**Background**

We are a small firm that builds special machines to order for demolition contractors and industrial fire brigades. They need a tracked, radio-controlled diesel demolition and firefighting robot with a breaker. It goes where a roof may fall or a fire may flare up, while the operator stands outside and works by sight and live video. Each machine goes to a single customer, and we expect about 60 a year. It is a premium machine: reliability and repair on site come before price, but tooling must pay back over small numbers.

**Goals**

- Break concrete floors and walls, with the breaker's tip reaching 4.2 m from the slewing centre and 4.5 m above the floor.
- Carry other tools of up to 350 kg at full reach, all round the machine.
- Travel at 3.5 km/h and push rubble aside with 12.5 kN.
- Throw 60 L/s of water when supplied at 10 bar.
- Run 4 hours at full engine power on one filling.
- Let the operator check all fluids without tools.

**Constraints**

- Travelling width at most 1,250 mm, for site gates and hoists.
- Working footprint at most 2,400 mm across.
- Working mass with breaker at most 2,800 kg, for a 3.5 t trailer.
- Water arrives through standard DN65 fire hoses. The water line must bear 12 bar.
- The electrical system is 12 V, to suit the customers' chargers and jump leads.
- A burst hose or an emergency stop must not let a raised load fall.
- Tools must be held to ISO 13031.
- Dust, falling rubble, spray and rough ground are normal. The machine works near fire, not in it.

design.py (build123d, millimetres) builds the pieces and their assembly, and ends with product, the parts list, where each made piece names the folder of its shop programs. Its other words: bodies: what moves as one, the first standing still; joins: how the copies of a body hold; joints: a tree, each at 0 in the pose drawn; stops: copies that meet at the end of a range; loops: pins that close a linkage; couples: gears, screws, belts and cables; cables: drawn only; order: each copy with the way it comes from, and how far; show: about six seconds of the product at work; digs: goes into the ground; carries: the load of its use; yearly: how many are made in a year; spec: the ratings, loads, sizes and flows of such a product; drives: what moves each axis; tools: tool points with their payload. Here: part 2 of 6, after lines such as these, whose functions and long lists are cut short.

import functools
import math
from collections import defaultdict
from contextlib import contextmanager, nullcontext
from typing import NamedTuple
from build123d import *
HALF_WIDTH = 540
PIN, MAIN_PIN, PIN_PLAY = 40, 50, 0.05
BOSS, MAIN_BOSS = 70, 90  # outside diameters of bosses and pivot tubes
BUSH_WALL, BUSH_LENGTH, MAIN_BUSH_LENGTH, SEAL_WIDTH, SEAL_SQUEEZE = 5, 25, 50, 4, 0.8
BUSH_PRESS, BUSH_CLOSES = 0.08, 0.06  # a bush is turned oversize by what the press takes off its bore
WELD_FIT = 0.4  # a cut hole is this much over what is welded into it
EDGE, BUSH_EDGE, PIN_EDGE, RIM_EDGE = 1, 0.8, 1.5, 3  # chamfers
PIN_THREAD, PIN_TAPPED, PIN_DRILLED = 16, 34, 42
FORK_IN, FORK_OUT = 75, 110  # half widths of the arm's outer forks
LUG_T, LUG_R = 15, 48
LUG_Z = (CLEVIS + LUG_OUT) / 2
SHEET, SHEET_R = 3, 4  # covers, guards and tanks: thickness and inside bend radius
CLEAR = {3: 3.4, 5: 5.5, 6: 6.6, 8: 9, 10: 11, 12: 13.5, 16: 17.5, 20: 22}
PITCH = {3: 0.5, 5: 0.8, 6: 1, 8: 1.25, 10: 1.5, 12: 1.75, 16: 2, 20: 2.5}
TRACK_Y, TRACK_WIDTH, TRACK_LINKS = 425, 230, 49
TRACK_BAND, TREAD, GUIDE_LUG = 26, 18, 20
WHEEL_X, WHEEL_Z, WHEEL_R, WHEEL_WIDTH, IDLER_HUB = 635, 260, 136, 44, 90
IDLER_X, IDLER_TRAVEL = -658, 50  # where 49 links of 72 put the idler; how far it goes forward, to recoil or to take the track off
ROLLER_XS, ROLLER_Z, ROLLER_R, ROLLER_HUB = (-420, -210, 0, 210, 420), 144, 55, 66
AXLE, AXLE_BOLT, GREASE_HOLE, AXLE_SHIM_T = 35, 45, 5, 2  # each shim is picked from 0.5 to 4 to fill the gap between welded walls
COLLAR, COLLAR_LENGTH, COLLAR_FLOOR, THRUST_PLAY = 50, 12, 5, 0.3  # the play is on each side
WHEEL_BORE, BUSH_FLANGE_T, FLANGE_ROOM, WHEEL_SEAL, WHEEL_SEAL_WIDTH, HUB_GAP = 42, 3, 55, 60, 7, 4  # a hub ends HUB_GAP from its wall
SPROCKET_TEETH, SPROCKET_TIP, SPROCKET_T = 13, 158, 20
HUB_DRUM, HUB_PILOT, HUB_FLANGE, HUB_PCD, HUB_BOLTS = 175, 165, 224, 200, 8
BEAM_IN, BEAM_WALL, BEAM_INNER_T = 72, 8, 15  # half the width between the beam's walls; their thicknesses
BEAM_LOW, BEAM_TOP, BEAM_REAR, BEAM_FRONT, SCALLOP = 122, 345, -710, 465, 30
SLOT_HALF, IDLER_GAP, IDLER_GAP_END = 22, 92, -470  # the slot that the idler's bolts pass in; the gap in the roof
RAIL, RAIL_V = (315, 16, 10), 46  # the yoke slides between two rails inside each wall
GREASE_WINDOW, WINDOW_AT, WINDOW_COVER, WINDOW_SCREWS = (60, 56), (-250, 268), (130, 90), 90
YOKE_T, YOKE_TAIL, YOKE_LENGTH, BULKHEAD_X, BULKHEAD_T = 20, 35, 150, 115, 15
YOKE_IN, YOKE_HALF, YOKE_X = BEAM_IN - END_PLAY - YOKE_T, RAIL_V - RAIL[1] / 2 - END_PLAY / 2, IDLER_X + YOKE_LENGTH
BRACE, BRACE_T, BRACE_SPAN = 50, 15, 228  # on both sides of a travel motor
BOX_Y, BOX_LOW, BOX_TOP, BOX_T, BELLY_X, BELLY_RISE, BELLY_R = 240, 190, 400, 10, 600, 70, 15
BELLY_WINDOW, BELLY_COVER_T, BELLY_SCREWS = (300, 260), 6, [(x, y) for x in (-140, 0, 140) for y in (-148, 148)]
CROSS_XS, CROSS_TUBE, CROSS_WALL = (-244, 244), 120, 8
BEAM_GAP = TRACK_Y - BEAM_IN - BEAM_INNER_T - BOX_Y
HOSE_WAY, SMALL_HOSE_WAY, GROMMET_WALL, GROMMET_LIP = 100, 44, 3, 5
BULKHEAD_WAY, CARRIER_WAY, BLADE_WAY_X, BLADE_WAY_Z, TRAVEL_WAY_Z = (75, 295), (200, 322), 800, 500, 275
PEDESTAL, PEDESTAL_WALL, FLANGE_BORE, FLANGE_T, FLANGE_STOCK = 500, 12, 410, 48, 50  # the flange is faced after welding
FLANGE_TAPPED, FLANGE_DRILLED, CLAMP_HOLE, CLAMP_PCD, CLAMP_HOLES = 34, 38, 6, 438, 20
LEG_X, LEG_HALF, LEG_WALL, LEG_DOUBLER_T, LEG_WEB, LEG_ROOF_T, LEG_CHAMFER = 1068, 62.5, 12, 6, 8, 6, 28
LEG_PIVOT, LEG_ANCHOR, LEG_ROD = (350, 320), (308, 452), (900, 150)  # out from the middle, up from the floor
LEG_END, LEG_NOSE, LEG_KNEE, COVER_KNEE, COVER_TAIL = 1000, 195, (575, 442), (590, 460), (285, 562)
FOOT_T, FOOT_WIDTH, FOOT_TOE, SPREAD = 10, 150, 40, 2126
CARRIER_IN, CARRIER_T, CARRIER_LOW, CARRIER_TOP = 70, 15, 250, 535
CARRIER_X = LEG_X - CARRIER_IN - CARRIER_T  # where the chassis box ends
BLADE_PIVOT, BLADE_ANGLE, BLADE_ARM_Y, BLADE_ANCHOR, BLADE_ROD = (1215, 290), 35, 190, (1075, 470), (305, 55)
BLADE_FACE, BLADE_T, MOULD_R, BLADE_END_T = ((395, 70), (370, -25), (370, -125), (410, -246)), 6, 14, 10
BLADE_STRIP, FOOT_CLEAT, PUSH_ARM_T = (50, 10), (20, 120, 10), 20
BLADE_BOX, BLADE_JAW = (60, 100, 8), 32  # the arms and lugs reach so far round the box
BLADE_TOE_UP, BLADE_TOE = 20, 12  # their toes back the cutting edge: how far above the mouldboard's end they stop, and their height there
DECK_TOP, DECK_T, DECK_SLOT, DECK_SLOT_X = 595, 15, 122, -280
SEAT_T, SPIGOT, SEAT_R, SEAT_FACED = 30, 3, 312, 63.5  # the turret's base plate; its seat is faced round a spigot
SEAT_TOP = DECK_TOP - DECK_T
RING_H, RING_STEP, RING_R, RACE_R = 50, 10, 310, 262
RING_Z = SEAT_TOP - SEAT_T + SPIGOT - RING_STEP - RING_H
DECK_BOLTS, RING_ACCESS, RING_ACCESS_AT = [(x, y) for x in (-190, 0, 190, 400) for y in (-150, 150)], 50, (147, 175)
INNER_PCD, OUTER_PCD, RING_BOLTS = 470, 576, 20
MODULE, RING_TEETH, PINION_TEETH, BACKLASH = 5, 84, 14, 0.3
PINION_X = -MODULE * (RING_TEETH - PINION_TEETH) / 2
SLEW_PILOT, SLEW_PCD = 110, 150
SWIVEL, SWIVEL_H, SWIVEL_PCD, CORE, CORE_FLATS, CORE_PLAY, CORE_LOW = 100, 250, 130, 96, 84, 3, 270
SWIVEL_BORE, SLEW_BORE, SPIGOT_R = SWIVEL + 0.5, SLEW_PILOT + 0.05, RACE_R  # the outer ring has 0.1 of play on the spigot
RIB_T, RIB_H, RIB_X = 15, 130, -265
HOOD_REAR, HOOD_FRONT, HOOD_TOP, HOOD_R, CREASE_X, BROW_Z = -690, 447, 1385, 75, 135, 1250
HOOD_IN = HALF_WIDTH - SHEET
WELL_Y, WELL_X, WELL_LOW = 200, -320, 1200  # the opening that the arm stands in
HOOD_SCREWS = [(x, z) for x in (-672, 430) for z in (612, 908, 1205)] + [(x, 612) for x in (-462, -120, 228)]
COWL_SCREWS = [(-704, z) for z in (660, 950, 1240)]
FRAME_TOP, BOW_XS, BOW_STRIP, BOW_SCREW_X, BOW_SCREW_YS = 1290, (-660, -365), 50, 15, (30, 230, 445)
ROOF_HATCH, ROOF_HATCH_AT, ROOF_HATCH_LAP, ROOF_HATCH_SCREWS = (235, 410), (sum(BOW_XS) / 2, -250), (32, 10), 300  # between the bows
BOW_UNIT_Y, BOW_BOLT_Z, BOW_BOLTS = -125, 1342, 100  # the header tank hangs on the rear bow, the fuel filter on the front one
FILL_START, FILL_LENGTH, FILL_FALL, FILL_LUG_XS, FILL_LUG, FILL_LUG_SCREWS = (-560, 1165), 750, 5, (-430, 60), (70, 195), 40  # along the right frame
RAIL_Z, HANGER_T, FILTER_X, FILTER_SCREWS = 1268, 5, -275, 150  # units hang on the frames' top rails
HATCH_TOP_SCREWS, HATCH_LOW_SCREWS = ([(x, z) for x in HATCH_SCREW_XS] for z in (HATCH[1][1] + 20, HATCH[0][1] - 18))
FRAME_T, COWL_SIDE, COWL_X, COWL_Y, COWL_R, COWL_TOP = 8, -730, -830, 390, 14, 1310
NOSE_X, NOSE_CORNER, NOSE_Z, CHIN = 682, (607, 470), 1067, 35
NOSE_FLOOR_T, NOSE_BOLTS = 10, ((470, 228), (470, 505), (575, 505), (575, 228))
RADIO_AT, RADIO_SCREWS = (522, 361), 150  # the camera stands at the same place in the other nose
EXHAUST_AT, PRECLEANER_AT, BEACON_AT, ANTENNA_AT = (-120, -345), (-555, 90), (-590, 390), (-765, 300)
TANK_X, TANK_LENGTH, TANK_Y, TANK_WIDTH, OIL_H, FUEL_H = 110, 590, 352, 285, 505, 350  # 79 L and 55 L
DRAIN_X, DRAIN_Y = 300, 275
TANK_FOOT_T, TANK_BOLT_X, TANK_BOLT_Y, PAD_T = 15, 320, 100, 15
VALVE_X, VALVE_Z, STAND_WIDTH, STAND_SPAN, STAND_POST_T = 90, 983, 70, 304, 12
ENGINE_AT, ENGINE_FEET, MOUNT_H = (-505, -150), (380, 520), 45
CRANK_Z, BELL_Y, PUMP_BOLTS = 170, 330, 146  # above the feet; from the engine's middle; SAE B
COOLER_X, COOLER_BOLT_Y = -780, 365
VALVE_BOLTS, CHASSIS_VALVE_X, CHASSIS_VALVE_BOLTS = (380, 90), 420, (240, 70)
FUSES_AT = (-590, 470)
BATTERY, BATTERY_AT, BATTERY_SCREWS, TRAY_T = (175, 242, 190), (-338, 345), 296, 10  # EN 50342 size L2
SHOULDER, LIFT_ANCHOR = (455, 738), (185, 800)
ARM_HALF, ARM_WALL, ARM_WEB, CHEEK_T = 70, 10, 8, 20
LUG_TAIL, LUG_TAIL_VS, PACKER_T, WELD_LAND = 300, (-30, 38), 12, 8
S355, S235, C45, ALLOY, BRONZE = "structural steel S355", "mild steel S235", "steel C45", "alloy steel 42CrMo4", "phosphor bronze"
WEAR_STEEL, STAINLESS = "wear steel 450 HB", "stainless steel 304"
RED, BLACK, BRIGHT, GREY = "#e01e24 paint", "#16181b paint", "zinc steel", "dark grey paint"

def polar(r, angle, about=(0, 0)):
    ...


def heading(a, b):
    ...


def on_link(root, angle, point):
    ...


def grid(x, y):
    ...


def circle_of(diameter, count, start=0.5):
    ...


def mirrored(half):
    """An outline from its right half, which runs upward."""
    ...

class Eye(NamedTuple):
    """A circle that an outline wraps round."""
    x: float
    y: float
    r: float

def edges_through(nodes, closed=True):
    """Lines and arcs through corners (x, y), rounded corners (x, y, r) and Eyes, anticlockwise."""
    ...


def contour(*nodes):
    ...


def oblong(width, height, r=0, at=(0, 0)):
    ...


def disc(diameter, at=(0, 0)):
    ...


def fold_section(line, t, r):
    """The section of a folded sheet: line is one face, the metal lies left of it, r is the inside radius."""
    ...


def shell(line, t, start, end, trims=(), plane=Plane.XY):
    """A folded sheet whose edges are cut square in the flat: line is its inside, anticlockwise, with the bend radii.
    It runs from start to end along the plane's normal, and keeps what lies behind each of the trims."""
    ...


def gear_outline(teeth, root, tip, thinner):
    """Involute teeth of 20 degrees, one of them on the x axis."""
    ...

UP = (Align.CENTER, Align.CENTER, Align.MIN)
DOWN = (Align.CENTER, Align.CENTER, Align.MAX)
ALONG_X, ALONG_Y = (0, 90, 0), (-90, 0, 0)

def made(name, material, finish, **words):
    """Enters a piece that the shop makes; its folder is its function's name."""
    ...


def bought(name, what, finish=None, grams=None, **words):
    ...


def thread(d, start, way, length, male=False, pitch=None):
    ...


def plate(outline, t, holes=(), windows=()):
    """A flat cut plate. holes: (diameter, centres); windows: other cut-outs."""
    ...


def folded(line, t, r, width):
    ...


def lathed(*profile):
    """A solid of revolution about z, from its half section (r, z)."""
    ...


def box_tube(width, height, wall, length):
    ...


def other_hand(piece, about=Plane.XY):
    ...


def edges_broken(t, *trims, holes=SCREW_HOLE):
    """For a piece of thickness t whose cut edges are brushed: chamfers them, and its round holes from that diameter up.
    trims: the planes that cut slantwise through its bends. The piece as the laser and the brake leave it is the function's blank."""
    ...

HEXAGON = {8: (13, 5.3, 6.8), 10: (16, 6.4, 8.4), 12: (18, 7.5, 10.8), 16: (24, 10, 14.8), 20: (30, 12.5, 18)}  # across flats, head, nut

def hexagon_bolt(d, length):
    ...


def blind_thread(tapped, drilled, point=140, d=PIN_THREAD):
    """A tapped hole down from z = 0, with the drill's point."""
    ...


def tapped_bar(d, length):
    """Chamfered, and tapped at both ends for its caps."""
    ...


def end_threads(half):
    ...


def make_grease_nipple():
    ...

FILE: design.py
# ---------------------------------------------------------------- chassis
@made("Chassis top", S355, BLACK)
@edges_broken(BOX_T)
def make_chassis_top():
    edge, bulge = BOX_Y + 10, PEDESTAL / 2 + 21
    outline = contour(*mirrored([(200, -bulge, 100), (330, -edge, 100), (CARRIER_X, -edge), (CARRIER_X, edge), (330, edge, 100), (200, bulge, 100)]))
    valve = [(CHASSIS_VALVE_X + x, y) for x, y in grid(*CHASSIS_VALVE_BOLTS)]
    key = oblong(CORE + CORE_PLAY, CORE_FLATS + CORE_PLAY, 20)  # keeps the swivel's core from turning, and lets it float
    return plate(outline, BOX_T, [(CLEAR[12], valve), (HOSE_WAY, [(BLADE_WAY_X, 0)])], [key])


@made("Chassis side", S355, BLACK)
def make_chassis_side():
    outline = contour(*mirrored([(BELLY_X, BOX_LOW, BELLY_R), (CARRIER_X, BOX_LOW + BELLY_RISE), (CARRIER_X, BOX_TOP)]))
    return plate(outline, BOX_T, [(HOSE_WAY, [(WHEEL_X, TRAVEL_WAY_Z)])])  # the travel hoses pass here


@made("Chassis bulkhead", S355, BLACK)
def make_chassis_bulkhead():
    """Stands under the pedestal's wall and behind the cross tubes."""
    outline = oblong(2 * (BOX_Y - BOX_T), BOX_TOP - BOX_LOW, 8, (0, (BOX_TOP + BOX_LOW) / 2))
    return plate(outline, BOX_T, [(HOSE_WAY, mirrored([BULKHEAD_WAY]))])


BELLY_SLOPE = heading((BELLY_X, 0), (CARRIER_X, BELLY_RISE))
BELLY_WINDOW_XS = (0, CHASSIS_VALVE_X)  # under the swivel and under the valve


@made("Belly plate", S355, BLACK)
@edges_broken(BOX_T)
def make_belly_plate():
    """Runs from carrier to carrier, and closes the box against the legs' twist."""
    end = polar(-BOX_T * math.tan(math.radians(BELLY_SLOPE)), BELLY_SLOPE, (CARRIER_X, BOX_LOW + BELLY_RISE))
    with BuildPart() as part:
        add(folded([end, (BELLY_X, BOX_LOW), (-BELLY_X, BOX_LOW), (-end[0], end[1])], BOX_T, BELLY_R, 2 * BOX_Y + 20))
        with BuildSketch(Plane.XZ.offset(-BOX_LOW)):
            with Locations(*((x, 0) for x in BELLY_WINDOW_XS)):
                RectangleRounded(*BELLY_WINDOW, 50)
                with Locations(*BELLY_SCREWS):
                    Circle(4)
        extrude(amount=BOX_T, mode=Mode.SUBTRACT)
    return part.part


@made("Belly cover", S355, BLACK)
def make_belly_cover():
    return plate(oblong(BELLY_WINDOW[0] + 40, BELLY_WINDOW[1] + 70, 15), BELLY_COVER_T, [(CLEAR[8], BELLY_SCREWS), (12, [(0, 0)])])  # water drains in the middle


@made("Drive brace", S355, BLACK)
def make_drive_brace():
    """Props the beam's inner wall against the chassis, where the track pulls on the sprocket."""
    return plate(oblong(BEAM_GAP, BRACE), BRACE_T)


@made("Cross tube", S355, BLACK)
def make_cross_tube():
    return box_tube(CROSS_TUBE, CROSS_TUBE, CROSS_WALL, BEAM_GAP)


@made("Pedestal", S355, BLACK)
def make_pedestal():
    with BuildPart() as part:
        with BuildSketch():
            Circle(PEDESTAL / 2)
            Circle(PEDESTAL / 2 - PEDESTAL_WALL, mode=Mode.SUBTRACT)
        extrude(amount=RING_Z - FLANGE_T - BOX_TOP - BOX_T)
    return part.part


def ring_flange_blank(t):
    return plate(disc(PEDESTAL + 32), t, [(FLANGE_BORE, [(0, 0)])])


@made("Ring flange", S355, BLACK)
def make_ring_flange():
    """The ring's screws stand over the pedestal's wall, so their holes are blind; they enter 27 of the thread's 34.
    The small holes inside the wall hold the flange down while it is faced."""
    with BuildPart() as part:
        add(ring_flange_blank(FLANGE_T))
        with Locations(*((x, y, FLANGE_T / 2) for x, y in circle_of(INNER_PCD, RING_BOLTS))):
            add(blind_thread(FLANGE_TAPPED, FLANGE_DRILLED, 118), mode=Mode.SUBTRACT)
        with Locations(*circle_of(CLAMP_PCD, CLAMP_HOLES, 0)):
            Hole(CLAMP_HOLE / 2, depth=FLANGE_T)
    return part.part


def beam_wall(top, front):
    """A track beam's wall. It is cut away between the rollers, and slotted at the rear for the idler's bolts."""
    low, high, end = WHEEL_Z - SLOT_HALF, WHEEL_Z + SLOT_HALF, IDLER_X + IDLER_TRAVEL + SLOT_HALF
    scallops = [node for a, b in zip(ROLLER_XS, ROLLER_XS[1:])
                for node in ((a + 40, BEAM_LOW, 20), (a + 75, BEAM_LOW + SCALLOP, 30), (b - 75, BEAM_LOW + SCALLOP, 30), (b - 40, BEAM_LOW, 20))]
    return contour((ROLLER_XS[0] - 45, BEAM_LOW, 20), *scallops, *front, (BEAM_REAR, top), (BEAM_REAR, high), (end, high, SLOT_HALF - 1),
                   (end, low, SLOT_HALF - 1), (BEAM_REAR, low), (BEAM_REAR, 190, 20), (-530, 177, 20))


ROLLER_HOLES = (CLEAR[16], [(x, ROLLER_Z) for x in ROLLER_XS])
WINDOW_HOLES = [(-WINDOW_SCREWS / 2, 0), (WINDOW_SCREWS / 2, 0)]


@made("Right track beam", S235, BLACK)
@edges_broken(BEAM_WALL)
def make_right_track_beam():
    bend, outside = 10 + BEAM_WALL, BEAM_IN + BEAM_WALL
    roof = fold_section([(outside, BEAM_TOP - bend), (outside, BEAM_TOP), (-BEAM_IN - BEAM_INNER_T, BEAM_TOP)], BEAM_WALL, 10)
    with BuildPart() as part:
        with Locations((0, 0, outside - BEAM_WALL / 2)):
            add(plate(beam_wall(BEAM_TOP - bend, [(BEAM_FRONT, BEAM_LOW, 20), (BEAM_FRONT, BEAM_TOP - bend)]), BEAM_WALL, [ROLLER_HOLES]))
        extrude(Plane((BEAM_FRONT, 0, 0), x_dir=(0, 0, 1), z_dir=(-1, 0, 0)) * roof, amount=BEAM_FRONT - BEAM_REAR, dir=(-1, 0, 0))
        with BuildSketch(Plane.XZ.offset(-BEAM_TOP)):
            with Locations((BEAM_REAR, 0)):
                RectangleRounded(2 * (IDLER_GAP_END - BEAM_REAR), IDLER_GAP, 20)
        extrude(amount=BEAM_WALL, mode=Mode.SUBTRACT)  # the idler stands through the roof
        with BuildSketch(Plane((*WINDOW_AT, BEAM_IN))):
            RectangleRounded(*GREASE_WINDOW, 20)
            with Locations(*WINDOW_HOLES):
                Circle(4)
        extrude(amount=BEAM_WALL, mode=Mode.SUBTRACT)  # the tensioner is greased and bled here
    return part.part


@made("Left track beam", S235, BLACK)
@edges_broken(BEAM_WALL)
def make_left_track_beam():
    return other_hand(make_right_track_beam.blank())


@made("Track beam inner wall", S355, BLACK)
@edges_broken(BEAM_INNER_T)
def make_track_beam_inner_wall():
    top = BEAM_TOP - BEAM_WALL
    outline = beam_wall(top, [(BEAM_FRONT, BEAM_LOW, 20), Eye(WHEEL_X, WHEEL_Z, 128), (BEAM_FRONT + 10, top)])
    bolts = [(WHEEL_X + x, WHEEL_Z + y) for x, y in circle_of(HUB_PCD, HUB_BOLTS)]
    return plate(outline, BEAM_INNER_T, [ROLLER_HOLES, (HUB_PILOT + 0.5, [(WHEEL_X, WHEEL_Z)]), (CLEAR[12], bolts)])


@made("Slide rail", S235, BLACK)
@edges_broken(RAIL[2])
def make_slide_rail():
    return plate(oblong(*RAIL[:2], 3), RAIL[2])


@made("Tensioner cover", S235, BLACK)
def make_tensioner_cover():
    return plate(oblong(*WINDOW_COVER, 40), SHEET, [(CLEAR[8], WINDOW_HOLES)])


BULKHEAD_LOW = 205


@made("Beam bulkhead", S355, BLACK)
def make_beam_bulkhead():
    top = BEAM_TOP - BEAM_WALL - WHEEL_Z
    return plate(contour(*mirrored([(BEAM_IN, BULKHEAD_LOW - WHEEL_Z), (BEAM_IN, top - 12), (BEAM_IN - 12, top)])), BULKHEAD_T, [(CLEAR[20], [(0, 0)])])


@made("Track skid", S355, BLACK)
def make_track_skid():
    height = WHEEL_Z + WHEEL_R - BEAM_TOP - 1
    return plate(contour(*mirrored([(75, 0), (55, height, 20)])), 20)


def carrier_outline(*notch):
    half = [(250, CARRIER_LOW, 40), Eye(*LEG_PIVOT, 58), (530, 345, 20), (535, 440, 20), (300, CARRIER_TOP, 60)]
    return contour(*mirrored([*half, *notch]))


CARRIER_HOLES = (BOSS + WELD_FIT, [(s * y, z) for s in (-1, 1) for y, z in (LEG_PIVOT, LEG_ANCHOR)])


@made("Carrier plate", S355, BLACK)
def make_carrier_plate():
    return plate(carrier_outline(), CARRIER_T, [CARRIER_HOLES])


@made("Inner carrier plate", S355, BLACK)
def make_inner_carrier_plate():
    return plate(carrier_outline(), CARRIER_T, [CARRIER_HOLES, (SMALL_HOSE_WAY, [*mirrored([CARRIER_WAY]), (0, BLADE_WAY_Z)])])  # hose ways


@made("Front carrier plate", S355, BLACK)
def make_front_carrier_plate():
    gap = LUG_Z - LUG_T / 2
    return plate(carrier_outline((gap, CARRIER_TOP), (gap, 400, 10)), CARRIER_T, [CARRIER_HOLES])


@made("Carrier web", S355, BLACK)
def make_carrier_web():
    outline = oblong(2 * CARRIER_IN, CARRIER_TOP - CARRIER_LOW - 10, 0, (0, (CARRIER_TOP + CARRIER_LOW + 10) / 2))
    return plate(outline, LUG_T, [(BOSS + WELD_FIT, [(BLADE_ANCHOR[0] - LEG_X, BLADE_ANCHOR[1])])])


CARRIER_CAP_T = 8


@made("Carrier cap", S355, BLACK)
@edges_broken(CARRIER_CAP_T)
def make_carrier_cap():
    return plate(oblong(2 * CARRIER_IN + CARRIER_T, 330, 5), CARRIER_CAP_T)


@made("Blade fork", S355, BLACK)
def make_blade_fork():
    back = LEG_X + CARRIER_IN + CARRIER_T - BLADE_PIVOT[0]
    return plate(contour((back, CARRIER_LOW + 5 - BLADE_PIVOT[1]), Eye(0, 0, LUG_R), (back, 100)), LUG_T, [(BOSS + WELD_FIT, [(0, 0)])])


# ---------------------------------------------------------------- running gear
def track_line(out):
    """The belt's line round idler, rollers and sprocket, so far outside its inner face."""
    return [Eye(WHEEL_X, WHEEL_Z, WHEEL_R + out), Eye(IDLER_X, WHEEL_Z, WHEEL_R + out), *(Eye(x, ROLLER_Z, ROLLER_R + out) for x in (ROLLER_XS[0], ROLLER_XS[-1]))]


TRACK_PATH = Wire(edges_through(track_line(TRACK_BAND / 2)))
SPROCKET_PHASE = heading((WHEEL_X, WHEEL_Z), tuple(TRACK_PATH.position_at(0)))


@bought("Track", "rubber track 230 x 72 x 49, steel corded", "#2b2b2c rubber", 53000, material="rubber NR")
def make_track():
    def stations(shift):
        places = [(k + shift) / TRACK_LINKS for k in range(TRACK_LINKS)]
        return [Pos(TRACK_PATH.position_at(s)) * Rot(0, 0, heading((0, 0), tuple(TRACK_PATH.tangent_at(s)))) for s in places]

    half, edge = TRACK_BAND / 2, TRACK_WIDTH / 2
    tread = Solid.extrude(contour((-12, -half - TREAD), (12, -half - TREAD), (21, -half + 5), (-21, -half + 5)), (0, 0, edge - 20))
    guide = Solid.extrude(contour((-15, half - 3), (15, half - 3), (7, half + GUIDE_LUG), (-7, half + GUIDE_LUG)), (0, 0, 18))
    with BuildPart() as part:
        extrude(contour(*track_line(TRACK_BAND)), amount=edge, both=True)
        extrude(contour(*track_line(0)), amount=edge, both=True, mode=Mode.SUBTRACT)
        add([at * Pos(0, 0, 20) * tread for at in stations(0.5)] + [at * Pos(0, 0, -edge) * tread for at in stations(0)]
            + [at * Pos(0, 0, z) * guide for at in stations(0.5) for z in (WHEEL_WIDTH / 2 + 2, -WHEEL_WIDTH / 2 - 20)])
        with Locations(*stations(0)):
            Box(40, 2 * TRACK_BAND, SPROCKET_T + 10, mode=Mode.SUBTRACT)
    return part.part


@made("Sprocket", WEAR_STEEL, BLACK)
def make_sprocket():
    with BuildSketch() as outline:
        Circle(WHEEL_R)
        with PolarLocations(0, SPROCKET_TEETH):
            add(contour((WHEEL_R - 5, -16), (SPROCKET_TIP, -7, 4), (SPROCKET_TIP, 7, 4), (WHEEL_R - 5, 16)))
    return plate(outline.sketch, SPROCKET_T, [(HUB_DRUM + 0.5, [(0, 0)]), (CLEAR[12], circle_of(HUB_PCD, HUB_BOLTS))])


TRAVEL_DRIVE = "two-speed hydraulic travel motor with planetary gearbox 45:1 and parking brake, 1400 N m at the hub, with an oil sight glass recessed in the hub's cover"
HUB_FLANGE_T, MOTOR_BACK, MOTOR_VALVE = 22, -130, 18


@bought("Travel motor", TRAVEL_DRIVE, BLACK, 16000, threads=[thread(12, (x, y, -BEAM_IN), (0, 0, 1), HUB_FLANGE_T) for x, y in circle_of(HUB_PCD, HUB_BOLTS)])
def make_travel_motor():
    face, flange = -BEAM_IN, -BEAM_IN + HUB_FLANGE_T
    with BuildPart() as part:
        add(lathed((0, MOTOR_BACK), (62, MOTOR_BACK), (70, MOTOR_BACK + 8), (70, face - 16), (HUB_PILOT / 2, face - 14), (HUB_PILOT / 2, face), (HUB_FLANGE / 2, face),
                   (HUB_FLANGE / 2, flange), (80, flange), (80, -40), (55, -40), (55, 45), (0, 45)))
        with Locations((0, 0, MOTOR_BACK)):
            Box(90, 80, MOTOR_VALVE, align=DOWN)  # counterbalance valve
        with Locations(*((x, y, face) for x, y in circle_of(HUB_PCD, HUB_BOLTS))):
            Cylinder(6, HUB_FLANGE_T, align=UP, mode=Mode.SUBTRACT)
    return part.part


@bought("Travel hub", TRAVEL_DRIVE, BLACK, 14000, threads=[thread(12, (x, y, -SPROCKET_T / 2), (0, 0, -1), HUB_FLANGE_T) for x, y in circle_of(HUB_PCD, HUB_BOLTS)])
def make_travel_hub():
    seat, back = -SPROCKET_T / 2, -SPROCKET_T / 2 - HUB_FLANGE_T
    with BuildPart() as part:
        add(lathed((55.05, -39.9), (84, -39.9), (84, back), (HUB_FLANGE / 2, back), (HUB_FLANGE / 2, seat), (HUB_DRUM / 2, seat), (HUB_DRUM / 2, 70),
                   (HUB_DRUM / 2 - 6, 76), (0, 76), (0, 45.1), (55.05, 45.1)))
        with Locations(*((x, y, seat) for x, y in circle_of(HUB_PCD, HUB_BOLTS))):
            Cylinder(6, HUB_FLANGE_T, align=DOWN, mode=Mode.SUBTRACT)
        with Locations(*((x, y, 76) for x, y in circle_of(140, 8) + circle_of(70, 2))):
            Cylinder(7, 4, align=UP)  # cover screws and oil plugs
        with Locations((0, 0, 76)):
            Cylinder(16, 8, align=DOWN, mode=Mode.SUBTRACT)
        with Locations((0, 0, 68)):
            Cylinder(11, 3, align=UP)  # the oil sight glass; in the middle it shows the level at any turn of the hub
    return part.part


# Rollers and idlers: two bolts clamp shim, collar, axle, collar and shim between the walls. The wheel runs on two flanged bushes, whose
# flanges take the side load on the collars' hardened faces, inside the seals. Grease goes in through the outer bolt and the axle,
# and out past bushes, thrust faces and seals.
ROLLER_HALF, IDLER_HALF = BEAM_IN - HUB_GAP, YOKE_IN - HUB_GAP
ROLLER_AXLE_HALF, IDLER_AXLE_HALF = (wall - AXLE_SHIM_T - COLLAR_FLOOR for wall in (BEAM_IN, YOKE_IN))
SEAL_ROOM = AXLE_SHIM_T + COLLAR_LENGTH + THRUST_PLAY + BUSH_FLANGE_T - HUB_GAP  # from a hub's end to the seat of its bush's flange


def wheel(r, hub, half):
    """A wheel whose rim runs between the track's guide lugs, bored for two bushes and their seals."""
    rim, bore, seal, seat = WHEEL_WIDTH / 2, WHEEL_BORE / 2, WHEEL_SEAL / 2, half - SEAL_ROOM
    side = [(bore, seat - EDGE), (bore + EDGE, seat), (FLANGE_ROOM / 2, seat), (FLANGE_ROOM / 2, half - WHEEL_SEAL_WIDTH), (seal, half - WHEEL_SEAL_WIDTH), (seal, half - BUSH_EDGE),
            (seal + BUSH_EDGE, half), (hub / 2 - EDGE, half), (hub / 2, half - EDGE), (hub / 2, rim, RIM_EDGE), (r - RIM_EDGE, rim), (r, rim - RIM_EDGE)]
    return lathed(*((p[0], -p[1], *p[2:]) for p in side), *reversed(side))


def axle(half):
    """Drilled from end to end, and across to the room between the bushes."""
    with BuildPart() as part:
        add(tapped_bar(AXLE - PIN_PLAY, 2 * half))
        Cylinder((PIN_THREAD - PITCH[PIN_THREAD]) / 2, 2 * half, mode=Mode.SUBTRACT)
        Cylinder(GREASE_HOLE / 2, AXLE, rotation=ALONG_X, align=UP, mode=Mode.SUBTRACT)
    return part.part


@made("Axle pin", ALLOY, "steel", threads=end_threads(ROLLER_AXLE_HALF))
def make_axle_pin():
    return axle(ROLLER_AXLE_HALF)


@made("Idler axle", ALLOY, "steel", threads=end_threads(IDLER_AXLE_HALF))
def make_idler_axle():
    return axle(IDLER_AXLE_HALF)


@made("Wheel bush", BRONZE, "bronze")
def make_wheel_bush():
    """Its flange stands on z = 0."""
    bore, outer, flange, top = (AXLE + BUSH_CLOSES) / 2, (WHEEL_BORE + BUSH_PRESS) / 2, COLLAR / 2, BUSH_FLANGE_T
    return lathed((bore, BUSH_EDGE - BUSH_LENGTH), (bore + BUSH_EDGE, -BUSH_LENGTH), (outer - BUSH_EDGE, -BUSH_LENGTH), (outer, BUSH_EDGE - BUSH_LENGTH), (outer, 0), (flange, 0), (flange, top),
                  (bore + BUSH_EDGE, top), (bore, top - BUSH_EDGE))


@made("Thrust collar", ALLOY, "steel")
def make_thrust_collar():
    """A cup on each end of an axle, its thrust face on z = 0; the seal's lip runs on its outside."""
    r, bore, bolt, floor = COLLAR / 2, AXLE / 2, CLEAR[16] / 2, COLLAR_LENGTH - COLLAR_FLOOR
    return lathed((bore, BUSH_EDGE), (bore + BUSH_EDGE, 0), (r - EDGE, 0), (r, EDGE), (r, COLLAR_LENGTH - EDGE), (r - EDGE, COLLAR_LENGTH), (bolt, COLLAR_LENGTH), (bolt, floor), (bore, floor, BUSH_EDGE))


@made("Axle shim", S235, BRIGHT)
def make_axle_shim():
    return plate(disc(COLLAR), AXLE_SHIM_T, [(CLEAR[16], [(0, 0)])])


@bought("Wheel seal", "rotary shaft seal with dust lip 50 x 60 x 7", "black rubber", 12, material="rubber NBR")
def make_wheel_seal():
    """On z = 0, as it is before the collar spreads its lip."""
    r, lip = COLLAR / 2, COLLAR / 2 - SEAL_SQUEEZE
    return lathed((r + 1, 0), (WHEEL_SEAL / 2, 0), (WHEEL_SEAL / 2, WHEEL_SEAL_WIDTH), (lip, WHEEL_SEAL_WIDTH), (lip, WHEEL_SEAL_WIDTH / 2))


@bought("Grease bolt, thread lock", "greaseable hexagon bolt M16 x 45, 8.8, drilled through, with nipple DIN 71412", BRIGHT, 98, threads=[thread(16, (0, 0, 0), (0, 0, -1), AXLE_BOLT, male=True)])
def make_grease_bolt():
    head = HEXAGON[16][1]
    with BuildPart() as part:
        add(hexagon_bolt(16, AXLE_BOLT))
        with Locations((0, 0, head)):
            add(make_grease_nipple())
            Cylinder(2, AXLE_BOLT + head, align=DOWN, mode=Mode.SUBTRACT)
    return part.part


@made("Track roller", C45, BLACK)
def make_track_roller():
    return wheel(ROLLER_R, ROLLER_HUB, ROLLER_HALF)


@made("Idler", C45, BLACK)
def make_idler():
    return wheel(WHEEL_R, IDLER_HUB, IDLER_HALF)


@made("Yoke arm", S355, BLACK)
def make_yoke_arm():
    """Slides along the inside of a wall, between its rails."""
    outline = contour((-YOKE_TAIL, -YOKE_HALF, 8), (YOKE_LENGTH, -YOKE_HALF), (YOKE_LENGTH, YOKE_HALF), (-YOKE_TAIL, YOKE_HALF, 8))
    return plate(outline, YOKE_T, [(CLEAR[16], [(0, 0)])])


@made("Yoke plate", S355, BLACK)
def make_yoke_plate():
    return plate(oblong(2 * (YOKE_IN + YOKE_T), 2 * YOKE_HALF), YOKE_T, [(20, [(0, 0)])])


TENSIONER = BULKHEAD_X - BULKHEAD_T / 2 - YOKE_X - YOKE_T
RECOIL_WIRE, RECOIL_R, RECOIL_COILS, RECOIL_LENGTH, RECOIL_SEAT = 22, 45, 12, 318, 8  # 22 kN as set, over twice a track's peak pull of 9.4 kN


@bought("Track tensioner", "grease track tensioner with fill and bleed valve, recoil spring 22 kN, stroke 50", GREY, 17000,
        threads=[thread(20, (0, 0, 0), (0, 0, -1), YOKE_T, male=True), thread(20, (0, 0, TENSIONER + 10), (0, 0, 1), 28, male=True)])
def make_track_tensioner():
    """The grease cylinder lies at the yoke and the spring at the bulkhead; the grease valve points along +x."""
    rim, core, top = RECOIL_R + RECOIL_WIRE / 2, RECOIL_R - RECOIL_WIRE / 2 + 2, TENSIONER - RECOIL_SEAT
    low = top - RECOIL_LENGTH
    first, pitch = low + RECOIL_WIRE / 2 + 1, (RECOIL_LENGTH - RECOIL_WIRE - 2) / (RECOIL_COILS - 1)
    with BuildPart() as part:
        add(lathed((0, -YOKE_T), (10, -YOKE_T), (10, 0), (core, 0), (core, low - RECOIL_SEAT), (rim, low - RECOIL_SEAT), (rim, low), (core, low), (core, top),
                   (rim, top), (rim, TENSIONER), (10, TENSIONER), (10, TENSIONER + 38), (0, TENSIONER + 38)))
        with Locations(*((0, 0, first + k * pitch) for k in range(RECOIL_COILS))):
            Torus(RECOIL_R, RECOIL_WIRE / 2)  # the spring's coils
        with Locations((0, 0, WINDOW_AT[0] + 8 - YOKE_X - YOKE_T)):
            Cylinder(9, core + 14, rotation=ALONG_X, align=UP)
            Cylinder(3.25, core + 24, rotation=ALONG_X, align=UP)
    return part.part


# ---------------------------------------------------------------- legs
LEG_INSIDE = LEG_HALF - LEG_WALL
LEG_SLOPE = heading(LEG_KNEE, (LEG_END, LEG_NOSE))
COVER_SLOPE = heading(COVER_TAIL, COVER_KNEE)
LEG_HEEL, LEG_BELLY, TOE = (836, 80), (450, 222), [(LEG_END + 10, 0), (SPREAD / 2, FOOT_TOE)]
ROOF_DROP = LEG_CHAMFER + LEG_ROOF_T  # from a roof's top to the side plates that carry it
LEG_BACK_END = Plane(((LEG_END - LEG_WEB - 3.2 - LEG_KNEE[0]) / math.cos(math.radians(LEG_SLOPE)), 0, 0), z_dir=(*polar(1, -LEG_SLOPE), 0))


def roof(length, trims=()):
    """A chamfered strip along +x, its top on y = 0."""
    top, foot = -LEG_ROOF_T, LEG_HALF - LEG_ROOF_T / math.sqrt(2)
    line = [(foot, -ROOF_DROP), (foot - LEG_CHAMFER, top, 8), (LEG_CHAMFER - foot, top, 8), (-foot, -ROOF_DROP)]
    with BuildPart() as part:
        add(shell(line, LEG_ROOF_T, 0, length, trims, Plane((0, 0, 0), x_dir=(0, 0, -1), z_dir=(1, 0, 0))))
    return part.part


@made("Leg back", S235, BLACK)
@edges_broken(LEG_ROOF_T, LEG_BACK_END)
def make_leg_back():
    return roof(LEG_BACK_END.origin.X + 40, [LEG_BACK_END])


@made("Leg cover", S235, BLACK)
@edges_broken(LEG_ROOF_T)
def make_leg_cover():
    return roof(math.dist(COVER_TAIL, COVER_KNEE) - 16)


def under_roof(start, slope, along):
    return on_link(start, slope, (along, -ROOF_DROP))


@made("Leg side", S355, BLACK)
@edges_broken(LEG_WALL)
def make_leg_side():
    """The notch clears the cylinder's base pin when the leg stands upright."""
    inside = LEG_END - LEG_WEB
    knee, cover = under_roof(LEG_KNEE, LEG_SLOPE, 0), math.dist(COVER_TAIL, COVER_KNEE)
    nose = (inside, knee[1] + (inside - knee[0]) * math.tan(math.radians(LEG_SLOPE)))
    outline = contour(Eye(*LEG_PIVOT, 52), (*LEG_BELLY, 60), (*LEG_HEEL, 15), (LEG_HEEL[0] + 2, FOOT_T), (inside, FOOT_T), nose, knee,
                      under_roof(COVER_TAIL, COVER_SLOPE, cover - 44), under_roof(COVER_TAIL, COVER_SLOPE, cover - 130), (515, 400, 100), (536, 286, 38), (455, 286, 38), (430, 385, 40))
    return plate(outline, LEG_WALL, [(BOSS + WELD_FIT, [LEG_PIVOT, LEG_ROD])])


@made("Leg doubler", S355, BLACK)
def make_leg_doubler():
    """Thickens the side under its notch."""
    outline = contour(Eye(*LEG_PIVOT, 47), (452, 227, 60), (505, 207, 6), (560, 360, 6), (526, 360, 6), (539, 284, 40), (453, 284, 40), (430, 378, 35))
    return plate(outline, LEG_DOUBLER_T, [(BOSS + WELD_FIT, [LEG_PIVOT])])


@made("Leg belly", S355, BLACK)
def make_leg_belly():
    return plate(oblong(math.dist(LEG_HEEL, LEG_BELLY) - 20, 2 * LEG_INSIDE), LEG_WEB)


@made("Leg end", S355, BLACK)
def make_leg_end():
    outline = contour(*mirrored([(LEG_HALF, FOOT_T), (LEG_HALF, LEG_NOSE - 28), (LEG_HALF - LEG_CHAMFER, LEG_NOSE + 6)]))
    return plate(outline, LEG_WEB, windows=[contour(Eye(0, 100, 13), Eye(0, 150, 13))])


@made("Foot", S235, BLACK)
def make_foot():
    heel = LEG_HEEL[0] - 10
    return folded([(heel - 53, FOOT_TOE), (heel, 0), *TOE], FOOT_T, 12, FOOT_WIDTH)


@made("Foot cleat", S235, BLACK)
def make_foot_cleat():
    """Stiffens the toe."""
    return plate(oblong(*FOOT_CLEAT[:2], 3), FOOT_CLEAT[2])


# ---------------------------------------------------------------- blade
BLADE_HALF = HALF_WIDTH - BLADE_END_T
BLADE_BACK = BLADE_FACE[1][0] - BLADE_T - BLADE_BOX[0]  # the back of its box
BLADE_MID = (BLADE_FACE[1][1] + BLADE_FACE[2][1]) / 2


@made("Mouldboard", S355, BLACK)
@edges_broken(BLADE_T)
def make_mouldboard():
    return folded(BLADE_FACE[::-1], BLADE_T, MOULD_R, 2 * BLADE_HALF)

@made("Blade end", S355, BLACK)
@edges_broken(BLADE_END_T, holes=0)
def make_blade_end():
    return plate(contour((362, -246, 8), (428, -246, 4), (386, -120, 150), (386, -25, 150), (410, 76, 5), (368, 84, 8), (296, -20, 60), (296, -130, 60)), BLADE_END_T, [(20, [(368, -205), (366, 36)]), (12, [(340, -12)])])


@made("Blade strip", S355, BLACK)
@edges_broken(BLADE_STRIP[1])
def make_blade_strip():
    """Lies on the mouldboard's face at each end."""
    return folded(BLADE_FACE, BLADE_STRIP[1], MOULD_R, BLADE_STRIP[0])


@made("Blade box", S355, BLACK)
def make_blade_box():
    return box_tube(*BLADE_BOX, 2 * BLADE_HALF)


@made("Cutting edge", WEAR_STEEL, BLACK)
def make_cutting_edge():
    return plate(oblong(100, 2 * (BLADE_HALF - BLADE_STRIP[0] - WELD_LAND), 3), 8)


JAW_LOW, JAW_HIGH, JAW_TIP = BLADE_MID - BLADE_BOX[1] / 2 - BLADE_JAW, BLADE_MID + BLADE_BOX[1] / 2 + BLADE_JAW, BLADE_FACE[1][0] + 15
LIP_SLOPE = heading(BLADE_FACE[2], BLADE_FACE[3])
TOE_FRONT = polar(-BLADE_TOE_UP, LIP_SLOPE, BLADE_FACE[3])
TOE_BACK = polar(BLADE_T + BLADE_TOE, LIP_SLOPE - 90, TOE_FRONT)


def blade_seat():
    """What a plate leaves out to reach round the box and stand on the mouldboard's back."""
    return [fold_section(BLADE_FACE[::-1], BLADE_T, MOULD_R), contour(*BLADE_FACE), oblong(BLADE_BOX[0] + 2, BLADE_BOX[1] + WELD_FIT, 0, (BLADE_BACK + BLADE_BOX[0] / 2 + 1, BLADE_MID))]


@made("Push arm", S355, BLACK)
@edges_broken(PUSH_ARM_T)
def make_push_arm():
    outline = contour(Eye(0, 0, 50), (BLADE_BACK - 30, JAW_LOW, 80), (*TOE_BACK, 10), TOE_FRONT, (JAW_TIP, JAW_HIGH), (BLADE_BACK - 30, JAW_HIGH, 80))
    return plate(outline, PUSH_ARM_T, [(BOSS + WELD_FIT, [(0, 0)])], blade_seat())


@made("Blade lug", S355, BLACK)
@edges_broken(LUG_T)
def make_blade_lug():
    outline = contour((BLADE_BACK - 40, JAW_LOW, 40), (*TOE_BACK, 10), TOE_FRONT, (JAW_TIP, JAW_HIGH + 20), Eye(*BLADE_ROD, LUG_R))
    return plate(outline, LUG_T, [(BOSS + WELD_FIT, [BLADE_ROD])], blade_seat())


# ---------------------------------------------------------------- slew
SLEWING_RING = "four-point ball slewing ring 620, inner gear module 5 with 84 teeth, sealed"
BALL_ROW, BALL, RING_SINK = RING_STEP + (RING_H - RING_STEP) / 2, 20, 17
RING_PITCH_R = MODULE * RING_TEETH / 2


@bought("Slewing ring, inner", SLEWING_RING, "blackened steel", 24000)
def make_inner_ring():
    with BuildPart() as part:
        Cylinder(RACE_R - 0.05, RING_H, align=UP)
        with Locations((0, 0, BALL_ROW)):
            Torus(RACE_R, BALL / 2 - 0.05)  # the row of balls
        extrude(gear_outline(RING_TEETH, RING_PITCH_R - 0.7 * MODULE, RING_PITCH_R + 1.25 * MODULE, -BACKLASH / 2), amount=RING_H, dir=(0, 0, 1), mode=Mode.SUBTRACT)
        with Locations(*((x, y, RING_H) for x, y in circle_of(INNER_PCD, RING_BOLTS))):
            CounterBoreHole(CLEAR[16] / 2, 13, RING_SINK, RING_H)
    return part.part


@bought("Slewing ring, outer", SLEWING_RING, "blackened steel", 29000)
def make_outer_ring():
    with BuildPart() as part:
        add(lathed((RACE_R + 0.05, RING_STEP), (RING_R, RING_STEP), (RING_R, RING_H + RING_STEP), (RACE_R + 0.05, RING_H + RING_STEP)))
        with Locations((0, 0, BALL_ROW)):
            Torus(RACE_R, BALL / 2, mode=Mode.SUBTRACT)
        with Locations(*((x, y, RING_STEP) for x, y in circle_of(OUTER_PCD, RING_BOLTS))):
            Cylinder(CLEAR[16] / 2, RING_H, align=UP, mode=Mode.SUBTRACT)
    return part.part


SLEW_DRIVE = "hydraulic slew motor with planetary gearbox 20:1 and disc brake, 950 N m at the pinion, gearbox with a port for an oil bottle"


@bought("Slew motor", SLEW_DRIVE, BLACK, 24000)
def make_slew_motor():
    with BuildPart() as part:
        add(lathed((25, -SEAT_T), (SLEW_PILOT / 2 - EDGE, -SEAT_T), (SLEW_PILOT / 2, EDGE - SEAT_T), (SLEW_PILOT / 2, 0), (88, 0), (88, 15), (58, 15), (58, 150), (62, 150), (62, 200), (48, 200), (48, 300), (0, 300),
                   (0, 120), (32, 120), (32, 100), (25, 100)))
        with Locations((55, 0, 255)):
            Box(40, 80, 70)  # crossover relief valves
        with Locations(*circle_of(SLEW_PCD, 6)):
            Cylinder(CLEAR[12] / 2, 15, align=UP, mode=Mode.SUBTRACT)
    return part.part


@bought("Slew pinion", SLEW_DRIVE, "steel", 3500)
def make_slew_pinion():
    pitch_r, top = MODULE * PINION_TEETH / 2, RING_Z + RING_H - SEAT_TOP
    with BuildPart() as part:
        extrude(Pos(0, 0, top) * gear_outline(PINION_TEETH, pitch_r - 1.25 * MODULE, pitch_r + MODULE, BACKLASH / 2), amount=RING_H - 2, dir=(0, 0, -1))
        add(lathed((0, top), (24.95, top), (24.95, 100.05), (31.95, 100.05), (31.95, 119.95), (0, 119.95)))
    return part.part


SWIVEL_JOINT = "hydraulic swivel, 10 ports, with slip ring"
# the ports of each side of the core: (thread, angle from +x, height). The load signal and the harness leave by its end
CORE_PORTS = {"forward": (21, 40, 365), "back": (21, 40, 330), "valve": (21, 40, 295), "drain": (13, 90, 355), "second speed": (13, 90, 315)}
CORE_END_PORTS = 22


def core_port(name, hand):
    _, angle, z = CORE_PORTS[name]
    return Pos(*polar(CORE / 2 if angle < 90 else CORE_FLATS / 2, hand * angle), z) * Rot(0, 0, hand * angle) * Rot(*ALONG_X)


@bought("Swivel core", SWIVEL_JOINT, "steel", 17000)
def make_swivel_core():
    """From the top of the turret's base; its two flats pass through the chassis top."""
    low, shoulder = CORE_LOW - SEAT_TOP, -SEAT_T - 0.1
    with BuildPart() as part:
        add(lathed((0, low), (CORE / 2, low), (CORE / 2, shoulder), (34.95, shoulder), (34.95, 200.1), (42, 200.1), (42, 210), (0, 210)))
        with Locations(*((0, s * (CORE_FLATS + CORE) / 2, low) for s in (-1, 1))):
            Box(CORE, CORE, BOX_TOP + 3 * BOX_T - CORE_LOW, align=UP, mode=Mode.SUBTRACT)
        for name, (d, *_) in CORE_PORTS.items():
            with Locations(*(Pos(0, 0, -SEAT_TOP) * core_port(name, hand) for hand in (-1, 1))):
                Cylinder(d / 2, 24, mode=Mode.SUBTRACT)
        with Locations((CORE_END_PORTS, 0, low), (-CORE_END_PORTS, 0, low)):
            Cylinder(6.5, 12, align=UP, mode=Mode.SUBTRACT)
    return part.part


@bought("Swivel housing", SWIVEL_JOINT, BLACK, 8000)
def make_swivel_housing():
    with BuildPart() as part:
        add(lathed((35, -SEAT_T), (SWIVEL / 2, -SEAT_T), (SWIVEL / 2, 0), (80, 0), (80, 15), (SWIVEL / 2, 15), (SWIVEL / 2, SWIVEL_H), (0, SWIVEL_H), (0, 211), (43, 211), (43, 200), (35, 200)))
        with Locations(*circle_of(SWIVEL_PCD, 4)):
            Cylinder(CLEAR[12] / 2, 15, align=UP, mode=Mode.SUBTRACT)
    return part.part


# ---------------------------------------------------------------- turret frame
def about(centre, points):
    return [(centre[0] + x, centre[1] + y) for x, y in points]


SLEW_BOLTS = about((PINION_X, 0), circle_of(SLEW_PCD, 6))
MOUNTS = about(ENGINE_AT, grid(*ENGINE_FEET))
TANK_BOLTS = [p for y in (-TANK_Y, TANK_Y) for p in about((TANK_X, y), grid(2 * TANK_BOLT_X, 2 * TANK_BOLT_Y))]
COOLER_BOLTS = [(COOLER_X, y) for y in (-COOLER_BOLT_Y, COOLER_BOLT_Y)]
STRAP_SCREWS = about(BATTERY_AT, [(0, -BATTERY_SCREWS / 2), (0, BATTERY_SCREWS / 2)])
FUSE_SCREWS = about(FUSES_AT, [(-RADIO_SCREWS / 2, 0), (RADIO_SCREWS / 2, 0)])
DECK_FRONT = NOSE_CORNER[0] - 3
DRAINS = [(DRAIN_X, y) for y in (-DRAIN_Y, DRAIN_Y)]


def both_sides(half):
    """An outline from its right half, which runs forward."""
    return contour(*half, *((p[0], -p[1], *p[2:]) for p in reversed(half)))


def turret_base_blank(bores):
    half = [(200, -175), (430, -175, 15), (490, -DECK_SLOT + 5, 30), (545, -DECK_SLOT + 5, 10), (545, 1 - FORK_IN, 10), (340, 1 - FORK_IN, 30)]
    with BuildSketch() as outline:
        Circle(SEAT_R)
        add(both_sides(half))
    return plate(outline.sketch, SEAT_T, [(RING_ACCESS, [RING_ACCESS_AT]), (bores[0], [(0, 0)]), (bores[1], [(PINION_X, 0)])])


SEAT_THREADS = {16: circle_of(OUTER_PCD, RING_BOLTS) + DECK_BOLTS, 12: circle_of(SWIVEL_PCD, 4) + SLEW_BOLTS}


@made("Turret base", S355, BLACK)
def make_turret_base():
    """Carries the cheeks and ribs. The ring's seat and spigot and the slew motor's bore are cut in one set-up, which fixes the pinion's backlash."""
    with BuildPart() as part:
        add(turret_base_blank((SWIVEL_BORE, SLEW_BORE)))
        with BuildSketch(Plane.XY.offset(-SEAT_T / 2)):
            Circle(SPIGOT_R + SEAT_FACED)
            Circle(SPIGOT_R, mode=Mode.SUBTRACT)
        extrude(amount=SPIGOT, mode=Mode.SUBTRACT)
        for d, centres in SEAT_THREADS.items():
            with Locations(*centres):
                Hole(d / 2, depth=SEAT_T)
    return part.part


@made("Deck", S355, BLACK)
def make_deck():
    """Bolted on the turret's base, round its cheeks and ribs; the hood halves stand on its edges."""
    outline = both_sides([(COWL_X + SHEET, -COWL_Y, COWL_R + 1), (COWL_SIDE, -HALF_WIDTH, COWL_R + 1), (DECK_FRONT, -HALF_WIDTH), (DECK_FRONT, -WELL_Y, 10), (545, 20 - WELL_Y, 10),
                          (545, -DECK_SLOT, 10), (DECK_SLOT_X, -DECK_SLOT, 10)])
    holes = [(CLEAR[16], DECK_BOLTS), (RING_ACCESS, [RING_ACCESS_AT, *DRAINS]), (12, MOUNTS + TANK_BOLTS + COOLER_BOLTS),
             (CLEAR[8], [(x, s * y) for x, y in NOSE_BOLTS for s in (-1, 1)]), (8, FUSE_SCREWS)]
    return plate(outline, DECK_T, holes, [oblong(240, 400, 50, ENGINE_AT)])  # the sump is drained through the window


@bought("Access plug", "tapered rubber plug for a 50 mm hole", "black rubber", 35, material="rubber NBR")
def make_access_plug():
    """Under it the slew gear is greased and the inner ring's screws are checked, as the turret is turned."""
    r = RING_ACCESS / 2
    return lathed((0, -DECK_T), (r - 1, -DECK_T), (r + 0.5, -4), (r + 0.5, 0), (r + 4, 0), (r + 4, 4), (0, 4))


@made("Turret cheek", S355, BLACK)
def make_turret_cheek():
    outline = contour((70, SEAT_TOP), (535, SEAT_TOP), Eye(*SHOULDER, 82), Eye(*LIFT_ANCHOR, 68))
    return plate(outline, CHEEK_T, [(MAIN_BOSS + WELD_FIT, [SHOULDER, LIFT_ANCHOR])])


@made("Deck rib", S355, BLACK)
def make_deck_rib():
    """Carries a cheek's moment across the slewing ring to its far side."""
    top = SEAT_TOP + RIB_H
    return plate(contour((RIB_X, SEAT_TOP), (340, SEAT_TOP), (340, SEAT_TOP + 25), (240, top, 40), (-90, top, 200), (RIB_X, SEAT_TOP + 45, 10)), RIB_T)


FILL_SCREWS = [(x + s * FILL_LUG_SCREWS / 2, RAIL_Z) for x in FILL_LUG_XS for s in (-1, 1)]
FILTER_HOLES = [(s * FILTER_SCREWS / 2, 0) for s in (-1, 1)]
BOW_HOLES = [(s * BOW_BOLTS / 2, 0) for s in (-1, 1)]


@made("Hood frame", S355, BLACK)
def make_hood_frame():
    rear, front, sill, under = COWL_SIDE + 10, HOOD_FRONT - 2, DECK_TOP + 50, FRAME_TOP - 50
    outline = contour((rear, DECK_TOP), (front, DECK_TOP), (front, 1235, 5), (310, FRAME_TOP, 30), (rear, FRAME_TOP, 5))
    window = contour((rear + 75, sill, 30), (front - 45, sill, 30), (front - 45, under - 45, 30), (295, under, 30), (rear + 75, under, 30))
    screws = HOOD_SCREWS + COWL_SCREWS + HATCH_TOP_SCREWS + FILL_SCREWS + about((FILTER_X, RAIL_Z), FILTER_HOLES)
    return plate(outline, FRAME_T, [(8, screws)], [window])


@made("Roof bow", S355, BLACK)
def make_roof_bow():
    """Stands across the two hood frames."""
    top = HOOD_TOP - SHEET - FRAME_T
    half = [(HOOD_IN - 75, FRAME_TOP + 28, 40), (HOOD_IN - 45, FRAME_TOP, 10), (HOOD_IN - 2, FRAME_TOP), (HOOD_IN - 2, top, HOOD_R)]
    return plate(contour(*mirrored(half)), FRAME_T, [(8, [at for y in (BOW_UNIT_Y, EXHAUST_AT[1]) for at in about((y, BOW_BOLT_Z), BOW_HOLES)])])


ROOF_HATCH_HOLES = about(ROOF_HATCH_AT, grid(BOW_XS[1] - BOW_XS[0] - 2 * BOW_SCREW_X, ROOF_HATCH_SCREWS))


@made("Bow strip", S355, BLACK)
def make_bow_strip():
    """The roof lies on it, and is screwed to it; the roof hatch's screws go into its other edge."""
    holes = [(BOW_SCREW_X, s * y) for y in BOW_SCREW_YS for s in (-1, 1)] + [(-BOW_SCREW_X, y) for _, y in ROOF_HATCH_HOLES[:2]]
    return plate(oblong(BOW_STRIP, 2 * (HOOD_IN - HOOD_R), 5), FRAME_T, [(8, holes)])


@made("Valve post", S355, BLACK)
def make_valve_post():
    return plate(oblong(STAND_WIDTH, VALVE_Z - PAD_T - DECK_TOP), STAND_POST_T)


@made("Valve beam", S355, BLACK)
def make_valve_beam():
    """Bridges the fuel tank, so that the main valve stands on the deck."""
    return plate(oblong(STAND_WIDTH + 16, STAND_SPAN + STAND_POST_T, 5), PAD_T, [(12, [(0, s * VALVE_BOLTS[1] / 2) for s in (-1, 1)])])


# ---------------------------------------------------------------- power pack
@bought("Engine mount", "rubber buffer 70 x 45 with two M12 studs", "black rubber", 420, material="rubber NR",
        threads=[thread(12, (0, 0, 0), (0, 0, -1), 14, male=True), thread(12, (0, 0, MOUNT_H), (0, 0, 1), 28, male=True)])
def make_engine_mount():
    return lathed((0, -14), (6, -14), (6, 0), (35, 0), (35, 4), (30, MOUNT_H / 2), (35, MOUNT_H - 4), (35, MOUNT_H), (6, MOUNT_H), (6, MOUNT_H + 28), (0, MOUNT_H + 28))


ENGINE_FOOT_T, PUMP_PILOT = 12, 101.6  # SAE B pump pad
GOVERNOR_AT, GOVERNOR_T = (125, 110, 335), 50


@bought("Engine", "four-cylinder water-cooled diesel engine 35.3 kW at 3000 rpm, with 12 V starter, 55 A alternator, glow plugs, air cleaner, and an electronic governor whose CAN controller reads speed, oil and coolant", GREY, 185000,
        threads=[thread(12, (x, BELL_Y, CRANK_Z), (0, -1, 0), 25) for x in (-PUMP_BOLTS / 2, PUMP_BOLTS / 2)])
def make_engine():
    with BuildPart() as part:
        section = contour(*mirrored([(105, -20, 20), (120, 60), (150, 70), (150, 230, 40), (105, 300, 40), (105, 410), (118, 410), (118, 490), (85, 490), (80, 555, 25)]))
        extrude(Plane.XZ.offset(-270) * section, amount=560, dir=(0, -1, 0))  # sump, block, head and rocker cover
        with Locations((0, BELL_Y, CRANK_Z)):
            Cylinder(175, 62, rotation=ALONG_Y, align=DOWN)  # flywheel housing
            Cylinder(PUMP_PILOT / 2 + 0.03, 45, rotation=ALONG_Y, align=DOWN, mode=Mode.SUBTRACT)
            with Locations((-PUMP_BOLTS / 2, 0, 0), (PUMP_BOLTS / 2, 0, 0)):
                Cylinder(6, 25, rotation=ALONG_Y, align=DOWN, mode=Mode.SUBTRACT)
        for x, y, z, r, length in ((0, -305, CRANK_Z, 70, 40), (0, -305, 370, 55, 40), (150, -230, 360, 60, 150), (-160, 170, 210, 42, 200),
                                   (145, 30, 450, 34, 380), (-145, 0, 450, 38, 420), (60, 400, 530, 80, 300), (-150, -120, 300, 48, 170)):
            with Locations((x, y, z)):  # pulleys, alternator, starter, manifolds, air cleaner, injection pump
                Cylinder(r, length, rotation=ALONG_Y)
        with Locations(GOVERNOR_AT):
            Box(GOVERNOR_T, 160, 110)  # the governor's controller
        with Locations((0, -95, 550)):
            Cylinder(24, 28, align=UP)  # oil filler
        with Locations((100, -105, 480)):
            Cylinder(5, 70, align=UP)  # dipstick
            with Locations((0, 0, 82)):
                Torus(13, 4, rotation=ALONG_Y)
        for x, y in grid(*ENGINE_FEET):
            with Locations((x * 0.82, y, 0)):
                Box(125, 60, ENGINE_FOOT_T, align=UP)
            with Locations((x * 0.66, y, 0)):
                Box(40, 56, 110, align=UP)
        with Locations(*grid(*ENGINE_FEET)):
            Cylinder(CLEAR[12] / 2, ENGINE_FOOT_T, align=UP, mode=Mode.SUBTRACT)
    return part.part


@bought("Pump", "load-sensing axial piston pump 28 cm3, 70 L/min, 230 bar, SAE B, with flexible coupling", BLACK, 17000)
def make_pump():
    with BuildPart() as part:
        extrude(contour(Eye(-PUMP_BOLTS / 2, 0, 16), Eye(0, 0, 62), Eye(PUMP_BOLTS / 2, 0, 16), Eye(0, 0.01, 62)), amount=14, dir=(0, 0, 1))
        add(lathed((0, -40), (30, -40), (30, -9.5), (PUMP_PILOT / 2, -9.5), (PUMP_PILOT / 2, 0), (52, 0), (52, 60), (72, 85), (72, 205, 12), (0, 205)))
        with Locations((0, -85, 150)):
            Box(60, 50, 100)  # pressure and flow regulator
        with Locations((-PUMP_BOLTS / 2, 0), (PUMP_BOLTS / 2, 0)):
            Cylinder(7.15, 14, align=UP, mode=Mode.SUBTRACT)
    return part.part


@bought("Cooler", "aluminium radiator and oil cooler with two fans 12 V 120 W", "aluminium", 24000)
def make_cooler():
    with BuildPart() as part:
        Box(70, 2 * COOLER_BOLT_Y + 40, 15, align=UP)
        with Locations((-12, 0, 15)):
            Box(46, 670, 570, align=UP)
        with Locations((-4, 0, 540), (-4, 0, 15)):
            Box(62, 680, 55, align=UP)  # header tanks
        with Locations((11, -168, 300), (11, 168, 300)):
            Cylinder(160, 30, rotation=ALONG_X, align=UP)  # fan shrouds
        with Locations((0, -COOLER_BOLT_Y), (0, COOLER_BOLT_Y)):
            Cylinder(CLEAR[12] / 2, 15, align=UP, mode=Mode.SUBTRACT)
    return part.part


def hanger(screws, height):
    """The flange by which a unit hangs on a plate: x along the plate, y up, z off it."""
    return Pos(0, 0, HANGER_T / 2) * plate(oblong(math.dist(*screws) + 26, height, 8), HANGER_T, [(CLEAR[8], screws)])


HEADER, HEADER_DROP = (150, 100, 90), 16  # along the bow, high, off the bow; from the screws to its top


@bought("Header tank", "aluminium coolant header tank 1.2 L with pressure cap 1.1 bar and sight glass", "aluminium", 650)
def make_header_tank():
    length, height, depth = HEADER
    with BuildPart() as part:
        add(hanger(BOW_HOLES, 2 * HEADER_DROP + 8))
        extrude(oblong(length, height, 10, (0, -HEADER_DROP - height / 2)), amount=depth, dir=(0, 0, 1))
        with Locations(Pos(0, -HEADER_DROP, depth - 30) * Rot(*ALONG_Y)):
            add(lathed((0, 0), (20, 0), (20, 20), (27, 20), (27, 32, 4), (0, 32)))
        with Locations((0, -HEADER_DROP - height / 2, depth)):
            Cylinder(12, 4, align=UP)
    return part.part


BOTTLE, BOTTLE_DROP = (60, 90, 40), 60  # along the frame, high, off the frame; from the screws to its top
BOTTLE_HOLES = [(s * FILL_LUG_SCREWS / 2, 0) for s in (-1, 1)]  # the left frame has the fill pipe's holes too


@bought("Slew oil bottle", "clear header bottle 0.2 L for gear oil, with level marks and hand-screwed breather cap", "#e4e2d6 plastic", 150)
def make_slew_oil_bottle():
    """Hangs behind the service hatch, above the slew gearbox, which it keeps full."""
    length, height, depth = BOTTLE
    with BuildPart() as part:
        add(hanger(BOTTLE_HOLES, 44))
        extrude(oblong(40, BOTTLE_DROP, 0, (0, -BOTTLE_DROP / 2 - 12)), amount=HANGER_T, dir=(0, 0, 1))
        extrude(oblong(length, height, 8, (0, -BOTTLE_DROP - height / 2)), amount=depth, dir=(0, 0, 1))
        with Locations(Pos(0, -BOTTLE_DROP, depth / 2) * Rot(*ALONG_Y)):
            Cylinder(14, 20, align=UP)
    return part.part


FUEL_FILTER, FUEL_FILTER_DROP, FUEL_FILTER_OUT, FUEL_HEAD = 70, 115, 60, 36


@bought("Fuel filter", "diesel filter and water separator 60 L/h, with shut-off cock, primer and clear bowl", "aluminium", 700)
def make_fuel_filter():
    with BuildPart() as part:
        add(hanger(BOW_HOLES, FUEL_HEAD))
        extrude(oblong(FUEL_FILTER, FUEL_HEAD, 6), amount=FUEL_FILTER_OUT + FUEL_FILTER / 2, dir=(0, 0, 1))
        with Locations(Pos(0, 0, FUEL_FILTER_OUT) * Rot(*ALONG_Y)):
            add(lathed((0, -FUEL_FILTER_DROP), (FUEL_FILTER / 2 - 2, -FUEL_FILTER_DROP, 12), (FUEL_FILTER / 2 - 2, 0), (8, 0), (8, FUEL_HEAD / 2 + 8), (0, FUEL_HEAD / 2 + 8)))
            with Locations((0, 0, FUEL_HEAD / 2 + 8)):
                Box(44, 10, 6, align=UP)  # the cock's lever
    return part.part


def bent_pipe(d, wall, *line):
    """Along a line in the XY plane that starts toward +x."""
    with BuildPart() as part:
        with BuildSketch(Plane.YZ.offset(line[0][0])):
            with Locations((line[0][1], 0)):
                Circle(d / 2)
                Circle(d / 2 - wall, mode=Mode.SUBTRACT)
        sweep(path=Wire(edges_through(line, closed=False)))
    return part.part
